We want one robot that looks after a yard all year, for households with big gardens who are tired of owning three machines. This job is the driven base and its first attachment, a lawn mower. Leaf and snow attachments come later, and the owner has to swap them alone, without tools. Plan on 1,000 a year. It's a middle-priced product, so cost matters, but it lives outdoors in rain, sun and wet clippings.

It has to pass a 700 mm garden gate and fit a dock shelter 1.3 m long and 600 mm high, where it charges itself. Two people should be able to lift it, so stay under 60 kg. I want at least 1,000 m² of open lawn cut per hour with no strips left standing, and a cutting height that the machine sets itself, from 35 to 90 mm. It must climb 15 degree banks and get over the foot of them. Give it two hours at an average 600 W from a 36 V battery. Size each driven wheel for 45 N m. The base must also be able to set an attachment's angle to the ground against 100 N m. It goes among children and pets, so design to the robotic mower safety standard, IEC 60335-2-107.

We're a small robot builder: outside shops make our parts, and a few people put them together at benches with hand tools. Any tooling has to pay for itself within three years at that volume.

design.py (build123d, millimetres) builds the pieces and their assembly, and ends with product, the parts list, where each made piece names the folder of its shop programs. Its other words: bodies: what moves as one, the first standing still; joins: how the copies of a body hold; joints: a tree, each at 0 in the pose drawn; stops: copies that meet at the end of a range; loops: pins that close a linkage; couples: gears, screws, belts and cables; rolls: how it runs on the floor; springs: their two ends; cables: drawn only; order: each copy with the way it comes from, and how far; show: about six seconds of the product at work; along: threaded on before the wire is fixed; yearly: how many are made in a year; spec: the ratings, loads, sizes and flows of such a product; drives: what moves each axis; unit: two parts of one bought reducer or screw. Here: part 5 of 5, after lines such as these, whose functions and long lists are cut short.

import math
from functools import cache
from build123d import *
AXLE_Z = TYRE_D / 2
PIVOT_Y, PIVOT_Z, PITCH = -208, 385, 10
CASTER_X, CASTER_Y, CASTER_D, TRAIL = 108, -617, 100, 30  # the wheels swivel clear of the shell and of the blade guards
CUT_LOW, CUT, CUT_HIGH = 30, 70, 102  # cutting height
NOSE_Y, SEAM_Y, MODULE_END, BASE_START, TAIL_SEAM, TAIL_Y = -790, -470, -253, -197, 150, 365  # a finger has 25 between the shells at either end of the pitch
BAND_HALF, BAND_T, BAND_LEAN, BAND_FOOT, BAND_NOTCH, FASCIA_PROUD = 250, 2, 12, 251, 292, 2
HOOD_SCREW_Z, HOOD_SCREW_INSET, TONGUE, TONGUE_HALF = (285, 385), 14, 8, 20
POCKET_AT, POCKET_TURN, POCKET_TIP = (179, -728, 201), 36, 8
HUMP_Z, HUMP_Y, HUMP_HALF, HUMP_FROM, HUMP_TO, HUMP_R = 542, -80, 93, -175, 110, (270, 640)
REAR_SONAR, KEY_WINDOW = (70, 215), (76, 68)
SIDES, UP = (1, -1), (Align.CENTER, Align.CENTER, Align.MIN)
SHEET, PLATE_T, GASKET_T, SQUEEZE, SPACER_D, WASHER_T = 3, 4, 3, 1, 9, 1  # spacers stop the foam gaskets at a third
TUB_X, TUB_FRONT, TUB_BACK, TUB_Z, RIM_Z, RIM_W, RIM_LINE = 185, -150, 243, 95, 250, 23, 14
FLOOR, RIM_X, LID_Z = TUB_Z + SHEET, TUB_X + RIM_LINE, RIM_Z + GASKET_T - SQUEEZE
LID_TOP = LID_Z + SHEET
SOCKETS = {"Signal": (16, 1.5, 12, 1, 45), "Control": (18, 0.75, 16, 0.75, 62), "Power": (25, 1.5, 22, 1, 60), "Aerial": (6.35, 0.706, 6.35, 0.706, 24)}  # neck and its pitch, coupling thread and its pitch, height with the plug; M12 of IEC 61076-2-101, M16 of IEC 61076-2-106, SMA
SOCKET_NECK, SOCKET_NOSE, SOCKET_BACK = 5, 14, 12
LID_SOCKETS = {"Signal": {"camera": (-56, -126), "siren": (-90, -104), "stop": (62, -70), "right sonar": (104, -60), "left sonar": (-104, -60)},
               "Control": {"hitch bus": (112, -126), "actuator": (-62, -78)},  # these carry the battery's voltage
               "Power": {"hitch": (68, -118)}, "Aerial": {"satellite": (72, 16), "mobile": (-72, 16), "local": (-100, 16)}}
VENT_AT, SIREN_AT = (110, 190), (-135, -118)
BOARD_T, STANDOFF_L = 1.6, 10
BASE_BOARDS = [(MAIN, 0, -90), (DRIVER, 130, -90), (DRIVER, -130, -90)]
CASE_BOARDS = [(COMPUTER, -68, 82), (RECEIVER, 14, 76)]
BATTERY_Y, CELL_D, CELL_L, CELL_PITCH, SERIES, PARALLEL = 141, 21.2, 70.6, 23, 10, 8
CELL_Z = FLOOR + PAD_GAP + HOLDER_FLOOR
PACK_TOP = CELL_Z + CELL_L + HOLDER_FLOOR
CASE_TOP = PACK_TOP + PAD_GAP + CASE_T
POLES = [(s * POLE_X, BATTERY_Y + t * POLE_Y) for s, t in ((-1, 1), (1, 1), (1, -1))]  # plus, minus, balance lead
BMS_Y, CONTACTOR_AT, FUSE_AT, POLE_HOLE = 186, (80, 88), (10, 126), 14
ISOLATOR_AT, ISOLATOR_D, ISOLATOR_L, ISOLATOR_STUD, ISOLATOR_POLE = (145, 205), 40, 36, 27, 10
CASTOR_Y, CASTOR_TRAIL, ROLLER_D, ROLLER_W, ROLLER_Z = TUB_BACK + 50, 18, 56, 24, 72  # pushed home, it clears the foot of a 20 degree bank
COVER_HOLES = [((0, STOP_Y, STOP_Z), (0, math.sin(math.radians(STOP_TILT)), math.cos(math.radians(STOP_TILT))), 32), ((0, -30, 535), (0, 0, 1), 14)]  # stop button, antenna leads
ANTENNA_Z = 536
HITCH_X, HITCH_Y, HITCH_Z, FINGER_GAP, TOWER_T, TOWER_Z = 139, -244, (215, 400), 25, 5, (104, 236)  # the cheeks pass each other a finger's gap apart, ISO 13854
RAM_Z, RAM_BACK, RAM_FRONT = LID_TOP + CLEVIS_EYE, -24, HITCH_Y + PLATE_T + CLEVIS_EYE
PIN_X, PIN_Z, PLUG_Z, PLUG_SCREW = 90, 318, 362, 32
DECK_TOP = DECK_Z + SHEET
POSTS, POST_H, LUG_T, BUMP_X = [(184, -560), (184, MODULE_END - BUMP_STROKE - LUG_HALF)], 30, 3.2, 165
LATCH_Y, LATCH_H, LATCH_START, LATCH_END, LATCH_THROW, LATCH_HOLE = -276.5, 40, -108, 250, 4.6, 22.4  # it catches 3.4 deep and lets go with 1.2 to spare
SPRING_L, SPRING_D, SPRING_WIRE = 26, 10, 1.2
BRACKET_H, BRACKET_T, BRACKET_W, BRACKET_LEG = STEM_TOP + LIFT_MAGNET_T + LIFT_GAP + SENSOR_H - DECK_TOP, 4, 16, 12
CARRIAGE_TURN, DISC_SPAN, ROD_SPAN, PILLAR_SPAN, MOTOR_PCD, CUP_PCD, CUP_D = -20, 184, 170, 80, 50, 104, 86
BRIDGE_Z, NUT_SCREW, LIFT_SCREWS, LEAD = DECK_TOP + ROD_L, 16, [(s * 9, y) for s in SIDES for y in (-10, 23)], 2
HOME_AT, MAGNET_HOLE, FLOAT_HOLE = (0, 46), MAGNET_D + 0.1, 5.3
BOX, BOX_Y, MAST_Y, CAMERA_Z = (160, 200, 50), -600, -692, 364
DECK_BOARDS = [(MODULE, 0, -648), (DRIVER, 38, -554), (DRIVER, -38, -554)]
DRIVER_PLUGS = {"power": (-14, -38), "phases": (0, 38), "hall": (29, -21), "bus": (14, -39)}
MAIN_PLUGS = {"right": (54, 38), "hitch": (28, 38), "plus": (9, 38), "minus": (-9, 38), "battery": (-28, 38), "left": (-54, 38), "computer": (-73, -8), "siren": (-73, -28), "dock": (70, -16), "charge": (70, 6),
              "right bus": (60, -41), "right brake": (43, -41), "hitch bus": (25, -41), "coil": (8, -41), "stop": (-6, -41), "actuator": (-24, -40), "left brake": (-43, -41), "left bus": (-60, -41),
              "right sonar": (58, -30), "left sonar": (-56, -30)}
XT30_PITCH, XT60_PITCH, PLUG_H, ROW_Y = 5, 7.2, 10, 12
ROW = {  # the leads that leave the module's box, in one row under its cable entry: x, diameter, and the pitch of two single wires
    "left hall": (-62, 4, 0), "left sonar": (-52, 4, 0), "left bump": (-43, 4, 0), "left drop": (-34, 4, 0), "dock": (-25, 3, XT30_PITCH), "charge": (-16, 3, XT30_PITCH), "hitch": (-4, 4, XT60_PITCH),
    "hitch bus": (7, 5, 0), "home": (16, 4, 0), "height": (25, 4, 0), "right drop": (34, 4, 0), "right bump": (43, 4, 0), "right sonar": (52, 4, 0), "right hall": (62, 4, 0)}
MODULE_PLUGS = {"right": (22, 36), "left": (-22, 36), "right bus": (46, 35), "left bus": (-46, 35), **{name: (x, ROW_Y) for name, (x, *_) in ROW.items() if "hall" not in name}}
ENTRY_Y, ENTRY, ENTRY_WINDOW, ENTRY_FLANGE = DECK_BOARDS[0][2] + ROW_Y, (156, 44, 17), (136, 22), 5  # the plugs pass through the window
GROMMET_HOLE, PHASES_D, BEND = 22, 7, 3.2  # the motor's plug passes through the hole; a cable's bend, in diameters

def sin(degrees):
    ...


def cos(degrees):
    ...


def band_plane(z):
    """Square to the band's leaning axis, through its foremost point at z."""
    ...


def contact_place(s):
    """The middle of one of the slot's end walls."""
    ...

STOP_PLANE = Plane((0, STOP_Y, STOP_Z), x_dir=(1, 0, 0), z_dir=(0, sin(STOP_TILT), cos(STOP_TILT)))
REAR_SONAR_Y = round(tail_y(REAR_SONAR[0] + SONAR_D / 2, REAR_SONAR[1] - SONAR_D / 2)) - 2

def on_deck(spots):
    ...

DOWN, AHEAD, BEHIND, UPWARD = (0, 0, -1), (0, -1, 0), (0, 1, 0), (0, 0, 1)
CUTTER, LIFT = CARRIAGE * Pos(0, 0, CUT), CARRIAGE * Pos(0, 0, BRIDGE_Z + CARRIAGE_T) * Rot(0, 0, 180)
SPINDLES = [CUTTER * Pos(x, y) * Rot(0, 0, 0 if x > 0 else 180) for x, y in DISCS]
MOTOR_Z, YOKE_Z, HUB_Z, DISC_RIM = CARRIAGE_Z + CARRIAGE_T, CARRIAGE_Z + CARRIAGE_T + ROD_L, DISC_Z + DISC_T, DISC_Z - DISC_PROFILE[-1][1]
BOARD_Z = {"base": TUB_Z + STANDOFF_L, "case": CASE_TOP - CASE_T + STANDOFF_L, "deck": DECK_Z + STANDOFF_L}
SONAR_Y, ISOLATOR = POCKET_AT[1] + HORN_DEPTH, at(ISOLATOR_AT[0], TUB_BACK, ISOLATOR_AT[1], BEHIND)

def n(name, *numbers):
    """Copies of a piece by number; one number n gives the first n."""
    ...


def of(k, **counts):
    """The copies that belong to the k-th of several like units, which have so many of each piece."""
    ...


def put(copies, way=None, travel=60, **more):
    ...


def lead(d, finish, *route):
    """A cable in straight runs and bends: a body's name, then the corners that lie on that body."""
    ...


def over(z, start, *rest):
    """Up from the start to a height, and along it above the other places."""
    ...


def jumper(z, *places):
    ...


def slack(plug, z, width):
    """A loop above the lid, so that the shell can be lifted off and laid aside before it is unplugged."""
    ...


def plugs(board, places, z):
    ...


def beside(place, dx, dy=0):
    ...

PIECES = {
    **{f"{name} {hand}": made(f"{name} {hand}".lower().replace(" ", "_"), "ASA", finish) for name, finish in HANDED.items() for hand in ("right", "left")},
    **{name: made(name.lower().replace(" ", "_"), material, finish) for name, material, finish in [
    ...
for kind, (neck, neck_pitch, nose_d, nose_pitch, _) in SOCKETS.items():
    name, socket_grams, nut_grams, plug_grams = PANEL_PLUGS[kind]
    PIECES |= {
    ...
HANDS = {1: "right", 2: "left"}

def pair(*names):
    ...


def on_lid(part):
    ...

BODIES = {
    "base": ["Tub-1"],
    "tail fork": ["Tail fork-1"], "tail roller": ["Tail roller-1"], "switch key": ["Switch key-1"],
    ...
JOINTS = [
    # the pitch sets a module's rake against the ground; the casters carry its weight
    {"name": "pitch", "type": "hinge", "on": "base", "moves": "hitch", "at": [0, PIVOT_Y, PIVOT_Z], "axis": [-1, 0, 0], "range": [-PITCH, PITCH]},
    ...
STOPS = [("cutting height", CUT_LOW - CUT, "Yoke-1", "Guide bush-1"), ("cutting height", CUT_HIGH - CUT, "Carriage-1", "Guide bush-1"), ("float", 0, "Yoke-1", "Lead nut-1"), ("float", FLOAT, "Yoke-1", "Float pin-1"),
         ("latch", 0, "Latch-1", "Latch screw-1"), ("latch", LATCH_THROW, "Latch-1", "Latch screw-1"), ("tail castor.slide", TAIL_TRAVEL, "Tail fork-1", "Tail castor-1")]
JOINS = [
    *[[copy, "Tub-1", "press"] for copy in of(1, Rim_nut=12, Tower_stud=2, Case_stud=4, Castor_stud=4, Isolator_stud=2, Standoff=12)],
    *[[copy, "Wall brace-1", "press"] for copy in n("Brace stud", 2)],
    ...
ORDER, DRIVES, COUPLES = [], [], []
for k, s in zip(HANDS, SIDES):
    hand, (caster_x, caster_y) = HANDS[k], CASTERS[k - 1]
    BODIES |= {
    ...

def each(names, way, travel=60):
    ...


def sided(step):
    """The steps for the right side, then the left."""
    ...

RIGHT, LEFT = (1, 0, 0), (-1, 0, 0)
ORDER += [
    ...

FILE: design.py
    {"group": "hitch", "steps": [put("Hitch-1"), put(of(1, Connector_nut=2, Guide_pin=2, Buffer=4), AHEAD, 20), *sided(lambda k, hand, out: [put(f"Pivot bush-{k}", out, 20)]), put([*n("Pin washer", 2), "Coupling plug-1", "Clevis-2"], BEHIND, 40), put(of(1, Pin_screw=2, Connector_screw=2), BEHIND, 30), put(n("Clevis screw", 2), AHEAD, 30)]},
    {"group": "hump", "steps": [put("Hump-1"), put("Antenna-1", DOWN, 50)]},
    {"group": "base shell", "steps": [put("Cover-1"), *each(pair("Fender"), DOWN, 200), *each(pair("Tail"), BEHIND, 200), *each(pair("Sill", "Bumper"), DOWN, 200), put("Cover wall-1", AHEAD, 20), put(n("Rear sonar", 2), AHEAD, 40), put(n("Foot insert", 4), DOWN, 20), put(pair("Fin foot"), UPWARD), put(pair("Fin"), UPWARD), put("@hump", UPWARD),
                                      put("Stop collar-1", STOP_PLANE.z_dir), put(["Stop switch-1", "Stop button-1"], STOP_PLANE.z_dir), put("Stop nut-1", -STOP_PLANE.z_dir, 50)]},
    {"group": "carriage", "steps": [put("Carriage-1"), *sided(lambda k, hand, out: [put(of(k, Blade_stator=1, Blade_rotor=1), UPWARD, 40)]), put(n("Motor screw", 8), DOWN, 30), put(of(1, Motor_cup=2, Guide_rod=2), UPWARD, 80), put(n("Rod screw", 2), DOWN, 30), *each(n("Blade guard", 2), DOWN, 40), put(n("Guard screw", 6), DOWN, 50),
                                    *sided(lambda k, hand, out: [put(f"Disc key-{k}", path=[list(Vector(out).rotate(Axis.Z, CARRIAGE_TURN) * 6), [0, 0, -50]]), put(f"@{hand} disc", DOWN), put(f"Spindle washer-{k}", DOWN, 30), put(f"Spindle screw-{k}", DOWN, 40)]),
                                    put(n("Skid plate", 2), DOWN, 20), put(n("Skid screw", 8), DOWN, 30)]},
    {"group": "height drive", "steps": [put("Bridge-1"), put(["Height motor-1", "Height shaft-1"], UPWARD, 30), put(n("Height motor screw", 4), DOWN, 30), put("Screw coupling-1", DOWN, 30), put("Lead screw-1", DOWN, 30), put(n("Set screw", 2), (-cos(CARRIAGE_TURN), -sin(CARRIAGE_TURN), 0), 15)]},
    {"group": "yoke", "steps": [put("Yoke-1"), put(["Lead nut-1", "Home magnet-1"], DOWN, 30), put(n("Float pin", 2), UPWARD, 30)]},
    {"group": "thrust cap", "steps": [put("Thrust cap-1"), put(["Foot bearing inner ring-1", "Foot bearing outer ring-1"], DOWN, 20)]},
    {"group": "board cover", "steps": [put("Board cover-1"), put("Camera-1", AHEAD, 20), put(n("Camera screw", 2), AHEAD, 50)]},
    {"group": "panel", "steps": [put("Panel-1"), put(n("Charging contact", 2), AHEAD, 40), put("Lip-1", DOWN, 20)]},
    {"group": "module shell", "steps": [put("@right fascia"), put("@left fascia", LEFT, 20), put("@panel", BEHIND, 320), put("Name plate-1", AHEAD, 30), put("Band-1", band_plane(BAND_FOOT).z_dir, 120), *each(pair("Skirt"), BEHIND, 20), *each(pair("Shoulder"), UPWARD, 160), put(n("Shell post", 4), DOWN, 30), put(n("Lug screw", 4), UPWARD, 30), put("Brow-1", UPWARD, 20)]},
    {"group": "hood", "steps": [put("Hood-1"), put("Tongue-1", DOWN), put("Hood wall-1", BEHIND, 20), put([*pair("Stripe"), "Crown-1"], UPWARD, 40)]},
    {"group": "base", "steps": [
        put("Tub-1"), put("@brace", BEHIND, 30), put(n("Tub corner", 4), DOWN, 170), put(of(1, Rim_nut=12, Case_stud=4, Standoff=12), DOWN, 20), put(n("Tower stud", 2), BEHIND, 20), put(of(1, Castor_stud=4, Isolator_stud=2), AHEAD, 20),
        put(["Tail castor-1", "Tail fork-1", "Tail roller-1"], BEHIND), put(n("Castor nut", 4), BEHIND, 30), put("Tower-1", AHEAD), put(n("Tower nut", 4), AHEAD, 30),
        put(["Main board-1", *n("Driver board", 2)], UPWARD, 170), put(n("Board screw", 12), UPWARD, 30),
        *sided(lambda k, hand, out: [put(f"@{hand} drive", path=[[-8 * out[0], 0, 0], [0, 0, 170]]), put(f"@{hand} axle", out), put(of(k, Axle_washer=4), out, 70), put(of(k, Axle_screw=4), out, 70), put(f"Hub-{k}", out), put(f"Hub washer-{k}", out, 20), put(f"Hub screw-{k}", out, 30),
                                     put(f"@{hand} wheel", out, 90), put(f"Rim ring-{k}", out, 40), put(of(k, Rim_screw=5), out, 50), put(f"Hub cap-{k}", out, 40)]),
        put("@battery", UPWARD, 170), put("@case", UPWARD, 170), put(n("Case nut", 4), UPWARD, 30), put("Isolator O-ring-1", BEHIND, 20), put(["Main switch-1", "Switch key-1"], BEHIND, 70), put(n("Isolator nut", 2), BEHIND, 30),
        put("Lid gasket-1", UPWARD, 20), put(n("Lid spacer", 16), UPWARD, 20), put("@lid", UPWARD, 20), put(n("Lid screw", 12), UPWARD, 30),
        put("@hitch", AHEAD), put("Pivot bar-1", RIGHT, 320), put(n("Bar clip", 2), AHEAD, 30), put(["Pitch actuator-1", "Actuator rod-1"], path=[[0, 0, 35], [0, 60, 0], [0, 0, 100]]), put(n("Clevis pin", 2), RIGHT), put("Pin clip-1", AHEAD, 20), put("Pin clip-2", UPWARD, 20),
        put(on_lid("plug"), UPWARD, 30), put("@base shell", path=[[0, 0, 60], [0, 22, 0], [0, 0, 260]]), put(n("Foot screw", 4), DOWN, 30)]},
    put("Deck-1"), put(n("Gusset", 2), UPWARD, 220), put(n("Doubler", 2), DOWN, 20), put(n("Deck nut", 10) + n("Standoff", 21, 32), DOWN, 20), put(n("Connector nut", 3, 4), BEHIND, 20), put(["Latch block-1", "Coupling socket-1"], AHEAD, 20), put(n("Block screw", 4), BEHIND, 30), put(n("Connector screw", 3, 4), AHEAD, 40),
    put("Latch spring-1", RIGHT, 350), put("Latch-1", RIGHT, 330), put("Latch screw-1", AHEAD, 30),
    *sided(lambda k, hand, out: [put(f"@{hand} socket", DOWN, 20), put(of(k, Socket_screw=4), UPWARD, 20), put(f"@{hand} fork", DOWN, 100), put(f"Stem nut-{k}", UPWARD, 30),
                                 put(f"Lift magnet-{k}", UPWARD, 20), put(f"@{hand} lift switch", UPWARD, 30), put(of(k, Bracket_screw=2), UPWARD, 60)]),
    put("@thrust cap", UPWARD, 20), put(n("Cap screw", 2), UPWARD, 20), put(of(1, Guide_bush=2, Pillar=2, Bump_sensor=2, Home_sensor=1), UPWARD, 70), put(n("Bush screw", 4), UPWARD, 40), put(of(1, Pillar_screw=2, Sensor_screw=3), DOWN, 30),
    put("@carriage", DOWN, 200), put("@yoke", UPWARD, 100), put(n("Rod screw", 3, 4), UPWARD, 30), put("@height drive", UPWARD, 160), put(n("Pillar screw", 3, 4), UPWARD, 30),
    put(["Module board-1", *n("Driver board", 3, 4)], UPWARD, 30), put(n("Board screw", 21, 32), UPWARD, 30), put("Cover gasket-1", UPWARD, 40), put(n("Cover spacer", 4), UPWARD, 20),
    put("@module shell", path=[[0, 0, 1], [0, -520, 0]]), put(n("Post screw", 4), DOWN, 30),
    # the leads go through the cover's window and on to the open boards; the cover comes down along them, and the split entry closes round them
    put("@board cover", UPWARD, 230), put(n("Cover screw", 4), UPWARD, 30), put(of(1, Cable_entry=1, Wide_grommet=2), UPWARD, 30), put(n("Entry screw", 4), UPWARD, 30),
    put("@hood", path=[[0, TONGUE + 6, 0], [0, 0, 200]]), put(n("Hood screw", 4), BEHIND, 30),
    put("@base", BEHIND, 70, aside={"Latch-1": [-LATCH_THROW, 0, 0]}),  # the module's tail is lifted by hand and pushed on to the pins, whose cones set the latch aside
]

# Rails
#   battery, 36 V 60 A: cell pack, protection board with its balance and thermistor lead, the 60 A fuse, and the main switch's first pole
#   logic, 36 V 3 A: behind the main switch, through the main board's 3 A slow-blow fuse; the bus cables take it to every board, with CAN and the enable line
#   switched, 36 V 60 A: behind the contactor, which closes once the main board has charged the rail's capacitors through 47 ohm; the main board shares it out
#     to the wheel drivers (15 A fuses) and the hitch (30 A), the module board to the blade drivers (15 A)
#   12 V 3 A and 5 V 3 A: converters on the main board; the module board makes 12 V 0.5 A and 5 V from it, each driver 12 V 0.5 A; all run from the logic rail
#   charge, 42 V 10 A: from the contacts in the slot through the module board's fuse, the hitch, the main board's ideal diode and fuse and the main switch's second pole
#     to the battery's fuse; it reaches no drive but through the main switch and the contactor
#   wires: 10 mm2 (6 across) for 60 A, 4 mm2 (4 across, or four cores in 12) for 30 A, 2.5 mm2 (3 across) for 15 A, three cores of 1.5 mm2 (7 across) to each motor
# Loads
#   wheel and blade motors, 15 A peak, with their Hall sensors and thermistors: a driver board each, by its "phases" and "hall" cables
#   brakes, contactor coil, precharge relay and siren, 12 V: low-side switches on the main board; pitch actuator and its potentiometer: H-bridge on the main board
#   stop button: one break contact drops the contactor and the precharge relay and lets the brakes close; the other opens the enable line, and the drivers
#     short their windings, which stops the discs within a second; a driver that loses its supply does the same from its own capacitor
#   lift switches: when either caster has dropped by 8 to 9 mm, the module board opens the blade drivers' enable line, without its controller
#   computer, 5 V: main board; it feeds the satellite receiver, and the camera by a shielded USB lead; receiver, modem and Wi-Fi have a coaxial lead each to the antenna
#   height motor, 36 V, and its encoder: H-bridge on the module board; front sonars and the bump, lift and home switches, 5 V: module board; rear sonars, 5 V: main board
RED, DARK, SIGNAL = "red plastic", "black rubber", "grey plastic"
TWIN = ((1, RED), (-1, DARK))
ON_MAIN, ON_MODULE = plugs(BASE_BOARDS[0], MAIN_PLUGS, BOARD_Z["base"]), plugs(DECK_BOARDS[0], MODULE_PLUGS, BOARD_Z["deck"])
ABOVE = {name: (x, y, LID_TOP + SOCKETS[kind][-1]) for kind, sockets in LID_SOCKETS.items() for name, (x, y) in sockets.items()}
BELOW = {name: (x, y, LID_Z - SOCKET_BACK) for name, (x, y, _) in ABOVE.items()}
(FUSE_X, FUSE_Y), (RELAY_X, RELAY_Y), POLE_Z, STUD_Z, BMS_Z, CARD_Z = FUSE_AT, CONTACTOR_AT, CELL_Z + CELL_L, CASE_TOP + 45, PACK_TOP + BOARD_T + 9, BOARD_Z["case"] + BOARD_T
(_, COMPUTER_X, COMPUTER_Y), (_, RECEIVER_X, RECEIVER_Y), FUSE_Z = *CASE_BOARDS, CASE_TOP + 21.5
MAIN_IN, MAIN_OUT, CHARGE_OUT, CHARGE_IN = [(ISOLATOR_AT[0] + s * ISOLATOR_POLE, TUB_BACK - SHEET - ISOLATOR_L - 10, ISOLATOR_AT[1] + t * ISOLATOR_POLE) for t in SIDES for s in SIDES[::-1]]
PLUG_Y, SOCKET_Y, AERIAL_Y, AERIAL_Z, RAM_LEAD_Z = HITCH_Y + PLATE_T + 18, MODULE_END - 30, COVER_HOLES[1][0][1], ANTENNA_Z - 6, RAM_Z + 41


def pigtail(d, finish, socket, z, loop, plug):
    """From a socket in the lid to a board, with a loop that lets the lid be raised before it is unplugged."""
    return lead(d, finish, "base", *over(z, socket, *loop, plug), plug)


def to_coupling(d, finish, z, x, *start):
    return lead(d, finish, "module", *start[:-1], *over(z, start[-1], (x, SOCKET_Y - 20)), (x, SOCKET_Y - 20, PLUG_Z), (x, SOCKET_Y, PLUG_Z))


CABLES = [
    lead(6, RED, "base", *over(FUSE_Z, (*POLES[0], POLE_Z), (-50, FUSE_Y), (FUSE_X - 19, FUSE_Y))),
    lead(6, DARK, "base", *jumper(218, (*POLES[1], POLE_Z), (60, BMS_Y + 10, BMS_Z))),
    lead(4, SIGNAL, "base", *jumper(224, (*POLES[2], POLE_Z), (112, 112), (50, BMS_Y - 28, BMS_Z - 1))),
    lead(6, RED, "base", (FUSE_X + 19, FUSE_Y, FUSE_Z), (MAIN_IN[0], FUSE_Y, MAIN_IN[2]), MAIN_IN),
    lead(6, RED, "base", MAIN_OUT, beside(MAIN_OUT, 0, -20), (MAIN_OUT[0], RELAY_Y, STUD_Z), (RELAY_X + 14, RELAY_Y, STUD_Z)),
    lead(6, RED, "base", *over(STUD_Z, ON_MAIN["plus"], (RELAY_X - 10, 44), (RELAY_X - 10, RELAY_Y - 4))),
    lead(6, DARK, "base", *jumper(235, ON_MAIN["minus"], (-60, BMS_Y + 10, BMS_Z))),
    lead(4, RED, "base", *over(188, ON_MAIN["battery"], (RELAY_X + 10, 24)), (RELAY_X + 10, 24, STUD_Z), (RELAY_X + 10, RELAY_Y - 4, STUD_Z)),
    lead(4, RED, "base", *over(CHARGE_IN[2], beside(ON_MAIN["charge"], -XT30_PITCH / 2), (CHARGE_IN[0], 20), CHARGE_IN)),
    lead(4, RED, "base", CHARGE_OUT, (CHARGE_OUT[0], FUSE_Y + 20, CHARGE_OUT[2]), (FUSE_X + 15, FUSE_Y + 20, FUSE_Z), (FUSE_X + 15, FUSE_Y + 4, FUSE_Z)),
    lead(3, DARK, "base", *over(216, ON_MAIN["coil"], (RELAY_X, 40), (RELAY_X, RELAY_Y - 20))),
    lead(4, SIGNAL, "base", *jumper(226, ON_MAIN["computer"], (-44, 0), (COMPUTER_X - 6, COMPUTER_Y - 24, CARD_Z + 8))),
    lead(4, SIGNAL, "base", *jumper(229, (RECEIVER_X - 20, RECEIVER_Y, CARD_Z + 7), (COMPUTER_X + 30, COMPUTER_Y - 9, CARD_Z + 14))),
    # under the lid
    *[pigtail(4, finish, beside(BELOW["hitch"], 4 * s, 4), 208 + 4 * s, [(150 + 4 * s, -114), (150 + 4 * s, -78 + 4 * s), (50, -78 + 4 * s)], beside(ON_MAIN["hitch"], s * XT60_PITCH / 2)) for s, finish in TWIN],
    *[pigtail(3, finish, beside(BELOW["hitch"], 4 * s, -4), 192 - 3 * s, [(-10, -122), (-10, -96)], beside(ON_MAIN["dock"], -s * XT30_PITCH / 2)) for s, finish in TWIN],
    pigtail(5, SIGNAL, BELOW["hitch bus"], 170, [(168, -74), (25, -74)], ON_MAIN["hitch bus"]),
    pigtail(4, SIGNAL, BELOW["stop"], 222, [(-36, -70), (-36, -104)], ON_MAIN["stop"]),
    pigtail(4, DARK, BELOW["actuator"], 200, [(-146, -78), (-146, -112), (-60, -112)], ON_MAIN["actuator"]),
    pigtail(4, DARK, BELOW["siren"], 214, [(-168, -104), (-168, -132)], ON_MAIN["siren"]),
    pigtail(3.5, SIGNAL, BELOW["camera"], 227, [(-126, -126), (-126, 132), (COMPUTER_X + 30, 132)], (COMPUTER_X + 30, COMPUTER_Y + 9, CARD_Z + 14)),
    # above the lid
    lead(4, SIGNAL, "base", *slack(ABOVE["stop"], 340, 32), STOP_PLANE.offset(-80).origin, STOP_PLANE.offset(-36).origin),
    lead(4, DARK, "base", *over(RAM_LEAD_Z, ABOVE["actuator"]), "actuator", (-19, ABOVE["actuator"][1], RAM_LEAD_Z)),
    lead(4, DARK, "base", *jumper(318, ABOVE["siren"], (SIREN_AT[0], SIREN_AT[1] + 12, LID_TOP + 32))),
    *[lead(d, finish, "base", *over(PLUG_Z, ABOVE[name]), "hitch", (x, PLUG_Y + reach, PLUG_Z), (x, PLUG_Y, PLUG_Z)) for d, finish, name, x, reach in ((12, DARK, "hitch", 0, 44), (5, SIGNAL, "hitch bus", 18, 30), (4, SIGNAL, "camera", -20, 30))],
    # in the module
    *[to_coupling(4, finish, 420 - 4 * s, 2 + 3 * s, beside(ON_MODULE["hitch"], 0, s * XT60_PITCH / 2)) for s, finish in TWIN],
    *[to_coupling(3, finish, 420 - 3 * s, -10 + 2 * s, beside(ON_MODULE["charge"], 0, s * XT30_PITCH / 2)) for s, finish in TWIN],
    to_coupling(5, SIGNAL, 420, 18, ON_MODULE["hitch bus"]),
    to_coupling(4, SIGNAL, 436, -20, (0, MAST_Y, CAMERA_Z), (0, MAST_Y + 42, CAMERA_Z)),
    lead(4, DARK, "module", *jumper(400, ON_MODULE["height"], tuple((LIFT * Pos(8, 20, 26)).position))),
    lead(4, SIGNAL, "module", *over(316, ON_MODULE["home"], (16, -490), *on_deck([(48, 0), (48, HOME_AT[1])])), *[(x, y, DECK_TOP + 12) for x, y in on_deck([(48, HOME_AT[1]), (6, HOME_AT[1])])]),
]
for name, radio, loop, x, z in (("satellite", (RECEIVER_X + 18, RECEIVER_Y), [(130, 16), (130, 44), (RECEIVER_X + 18, 44)], 4, 362), ("mobile", (COMPUTER_X - 14, COMPUTER_Y + 23), [(-112, 44), (-112, 72), (COMPUTER_X - 14, 72)], 0, 362), ("local", (COMPUTER_X - 28, COMPUTER_Y + 23), [(-150, 16), (-150, COMPUTER_Y + 23)], -4, 398)):
    CABLES += [pigtail(3, DARK, BELOW[name], 221, loop, (*radio, CARD_Z + 9)),
               lead(3, DARK, "base", *slack(ABOVE[name], z, math.copysign(32, ABOVE[name][0])), (x, AERIAL_Y, z + 90), (x, AERIAL_Y, AERIAL_Z), (x, HUMP_Y + 25, AERIAL_Z))]
for k, s in zip(HANDS, SIDES):
    hand, contact = HANDS[k], contact_place(s)
    wheel, cutter = plugs(BASE_BOARDS[k], DRIVER_PLUGS, BOARD_Z["base"]), plugs(DECK_BOARDS[k], DRIVER_PLUGS, BOARD_Z["deck"])
    motor_top, behind_contact = (SPINDLES[k - 1] * Pos(0, 0, MOTOR_Z + 58)).position, (contact * Pos(0, 0, -20)).position
    rear_x, lift_z, (sonar, bump, drop) = s * REAR_SONAR[0], DECK_TOP + BRACKET_H - 12, (ON_MODULE[f"{hand} {name}"] for name in ("sonar", "bump", "drop"))
    CABLES += [
        *[lead(3, finish, "base", *jumper(138 + 2 * t, beside(ON_MAIN[hand], t * XT30_PITCH / 2), beside(wheel["power"], t * XT30_PITCH / 2))) for t, finish in TWIN],
        lead(3, SIGNAL, "base", *jumper(156, ON_MAIN[f"{hand} bus"], wheel["bus"])),
        lead(PHASES_D, DARK, "base", *jumper(204, wheel["phases"], (s * 88, 0, AXLE_Z + 30))),
        lead(4, SIGNAL, "base", *jumper(184, wheel["hall"], (s * 58, 0, AXLE_Z + 30))),
        lead(3, DARK, "base", *jumper(179, ON_MAIN[f"{hand} brake"], (s * 41, -25), (s * 24, 0, AXLE_Z + 28))),
        pigtail(4, SIGNAL, BELOW[f"{hand} sonar"], 148, [(s * 172, -60), (s * 172, -92), (s * 58, -92)], ON_MAIN[f"{hand} sonar"]),
        lead(4, SIGNAL, "base", *slack(ABOVE[f"{hand} sonar"], 318, s * 32), (s * 168, CASTOR_Y, 318), (rear_x, CASTOR_Y, 318), (rear_x, CASTOR_Y, REAR_SONAR[1]), (rear_x, REAR_SONAR_Y - 22, REAR_SONAR[1])),
        *[lead(3, finish, "module", *jumper(224 + 2 * t, beside(ON_MODULE[hand], t * XT30_PITCH / 2), beside(cutter["power"], t * XT30_PITCH / 2))) for t, finish in TWIN],
        lead(3, SIGNAL, "module", *jumper(238, ON_MODULE[f"{hand} bus"], cutter["bus"])),
        lead(PHASES_D, DARK, "module", *over(340, cutter["phases"]), "carriage", *over(340, tuple(motor_top + Vector(-s * 6, -20)))[::-1]),
        lead(4, SIGNAL, "module", *over(231, cutter["hall"], *[(-62, -575)] * (s < 0)), *over(360, (ROW[f"{hand} hall"][0], ENTRY_Y, 231)), "carriage", *over(360, tuple(motor_top + Vector(s * 22, 0)))[::-1]),
        lead(4, SIGNAL, "module", *over(278, sonar, beside(sonar, 0, -28), (s * POCKET_AT[0], SONAR_Y + 40)), (s * POCKET_AT[0], SONAR_Y + 40, POCKET_AT[2]), (s * POCKET_AT[0], SONAR_Y + 22, POCKET_AT[2])),
        lead(4, SIGNAL, "module", *over(278, bump, beside(bump, 0, 40), (s * BUMP_X, POSTS[0][1] - 36)), (s * BUMP_X, POSTS[0][1] - 36, DECK_TOP + 12), (s * BUMP_X, POSTS[0][1] - 11, DECK_TOP + 12)),
        lead(4, SIGNAL, "module", *over(290, drop, beside(drop, 0, 30), (s * (CASTER_X + 30), CASTER_Y)), (s * (CASTER_X + 30), CASTER_Y, lift_z), (s * (CASTER_X + 11), CASTER_Y, lift_z)),
        lead(3, TWIN[2 - k][1], "module", *over(296 + 4 * s, beside(ON_MODULE["dock"], 0, s * XT30_PITCH / 2), (s * 2.5 - 38, -722), *[(behind_contact.X, -722)] * (s > 0)), (behind_contact.X, -722, behind_contact.Z), behind_contact, contact.position),
    ]

product = {
    "name": "Yard robot with lawn module",
    "yearly": 1000,  # the series of a small maker, sold to households
    "pieces": PIECES,
    "bodies": BODIES,
    "joins": JOINS,
    "joints": JOINTS,
    "loops": [{"between": ["actuator rod", "hitch"], "at": [0, RAM_FRONT, RAM_Z], "axis": [1, 0, 0]}],
    "couples": [*COUPLES, {"follows": "lead screw", "drive": "cutting height", "ratio": -360 / LEAD, "between": ["Lead screw-1", "Lead nut-1"], "unit": True}],
    "stops": [{"joint": joint, "at": value, "between": copies} for joint, value, *copies in STOPS],
    "springs": [{"copy": "Latch spring-1", "from": ["module", [LATCH_START - SPRING_L, LATCH_Y, PIN_Z]], "to": ["latch", [LATCH_START, LATCH_Y, PIN_Z]]}],
    "drives": [*DRIVES,
               {"joint": "pitch", "by": ["Pitch actuator-1", "Actuator rod-1"], "rated": 110, "peak": 140, "speed": 3, "brake": True},  # 1200 N on an arm of 94
               {"joint": "cutting height", "by": ["Height motor-1", "Height shaft-1"], "rated": 250, "peak": 400, "speed": 5, "brake": True}],
    "rolls": {"along": list(AHEAD), "wheels": [[f"{hand} {name}", f"{piece}-{k}"] for name, piece in (("wheel", "Tyre"), ("caster wheel", "Caster wheel")) for k, hand in HANDS.items()]},
    "cables": CABLES,
    "order": ORDER,
    "show": [{"move": {"pitch": PITCH}, "seconds": 1}, {"move": {"pitch": 0, "cutting height": CUT_HIGH - CUT}, "seconds": 1}, {"move": {"cutting height": CUT_LOW - CUT, "right disc": -720, "left disc": -720}, "seconds": 1.5},
             {"move": {"roll": 700, "right disc": -3600, "left disc": -3600}, "seconds": 3, "steady": True}],
    "spec": {"grams": 46000, "size": [610, None, 542], "volts": 36, "watts": 600, "run_hours": 2,
             "loads": [{"joint": "pitch", "newton_metres": 100}, {"joint": "right wheel", "newton_metres": 45}]},
}
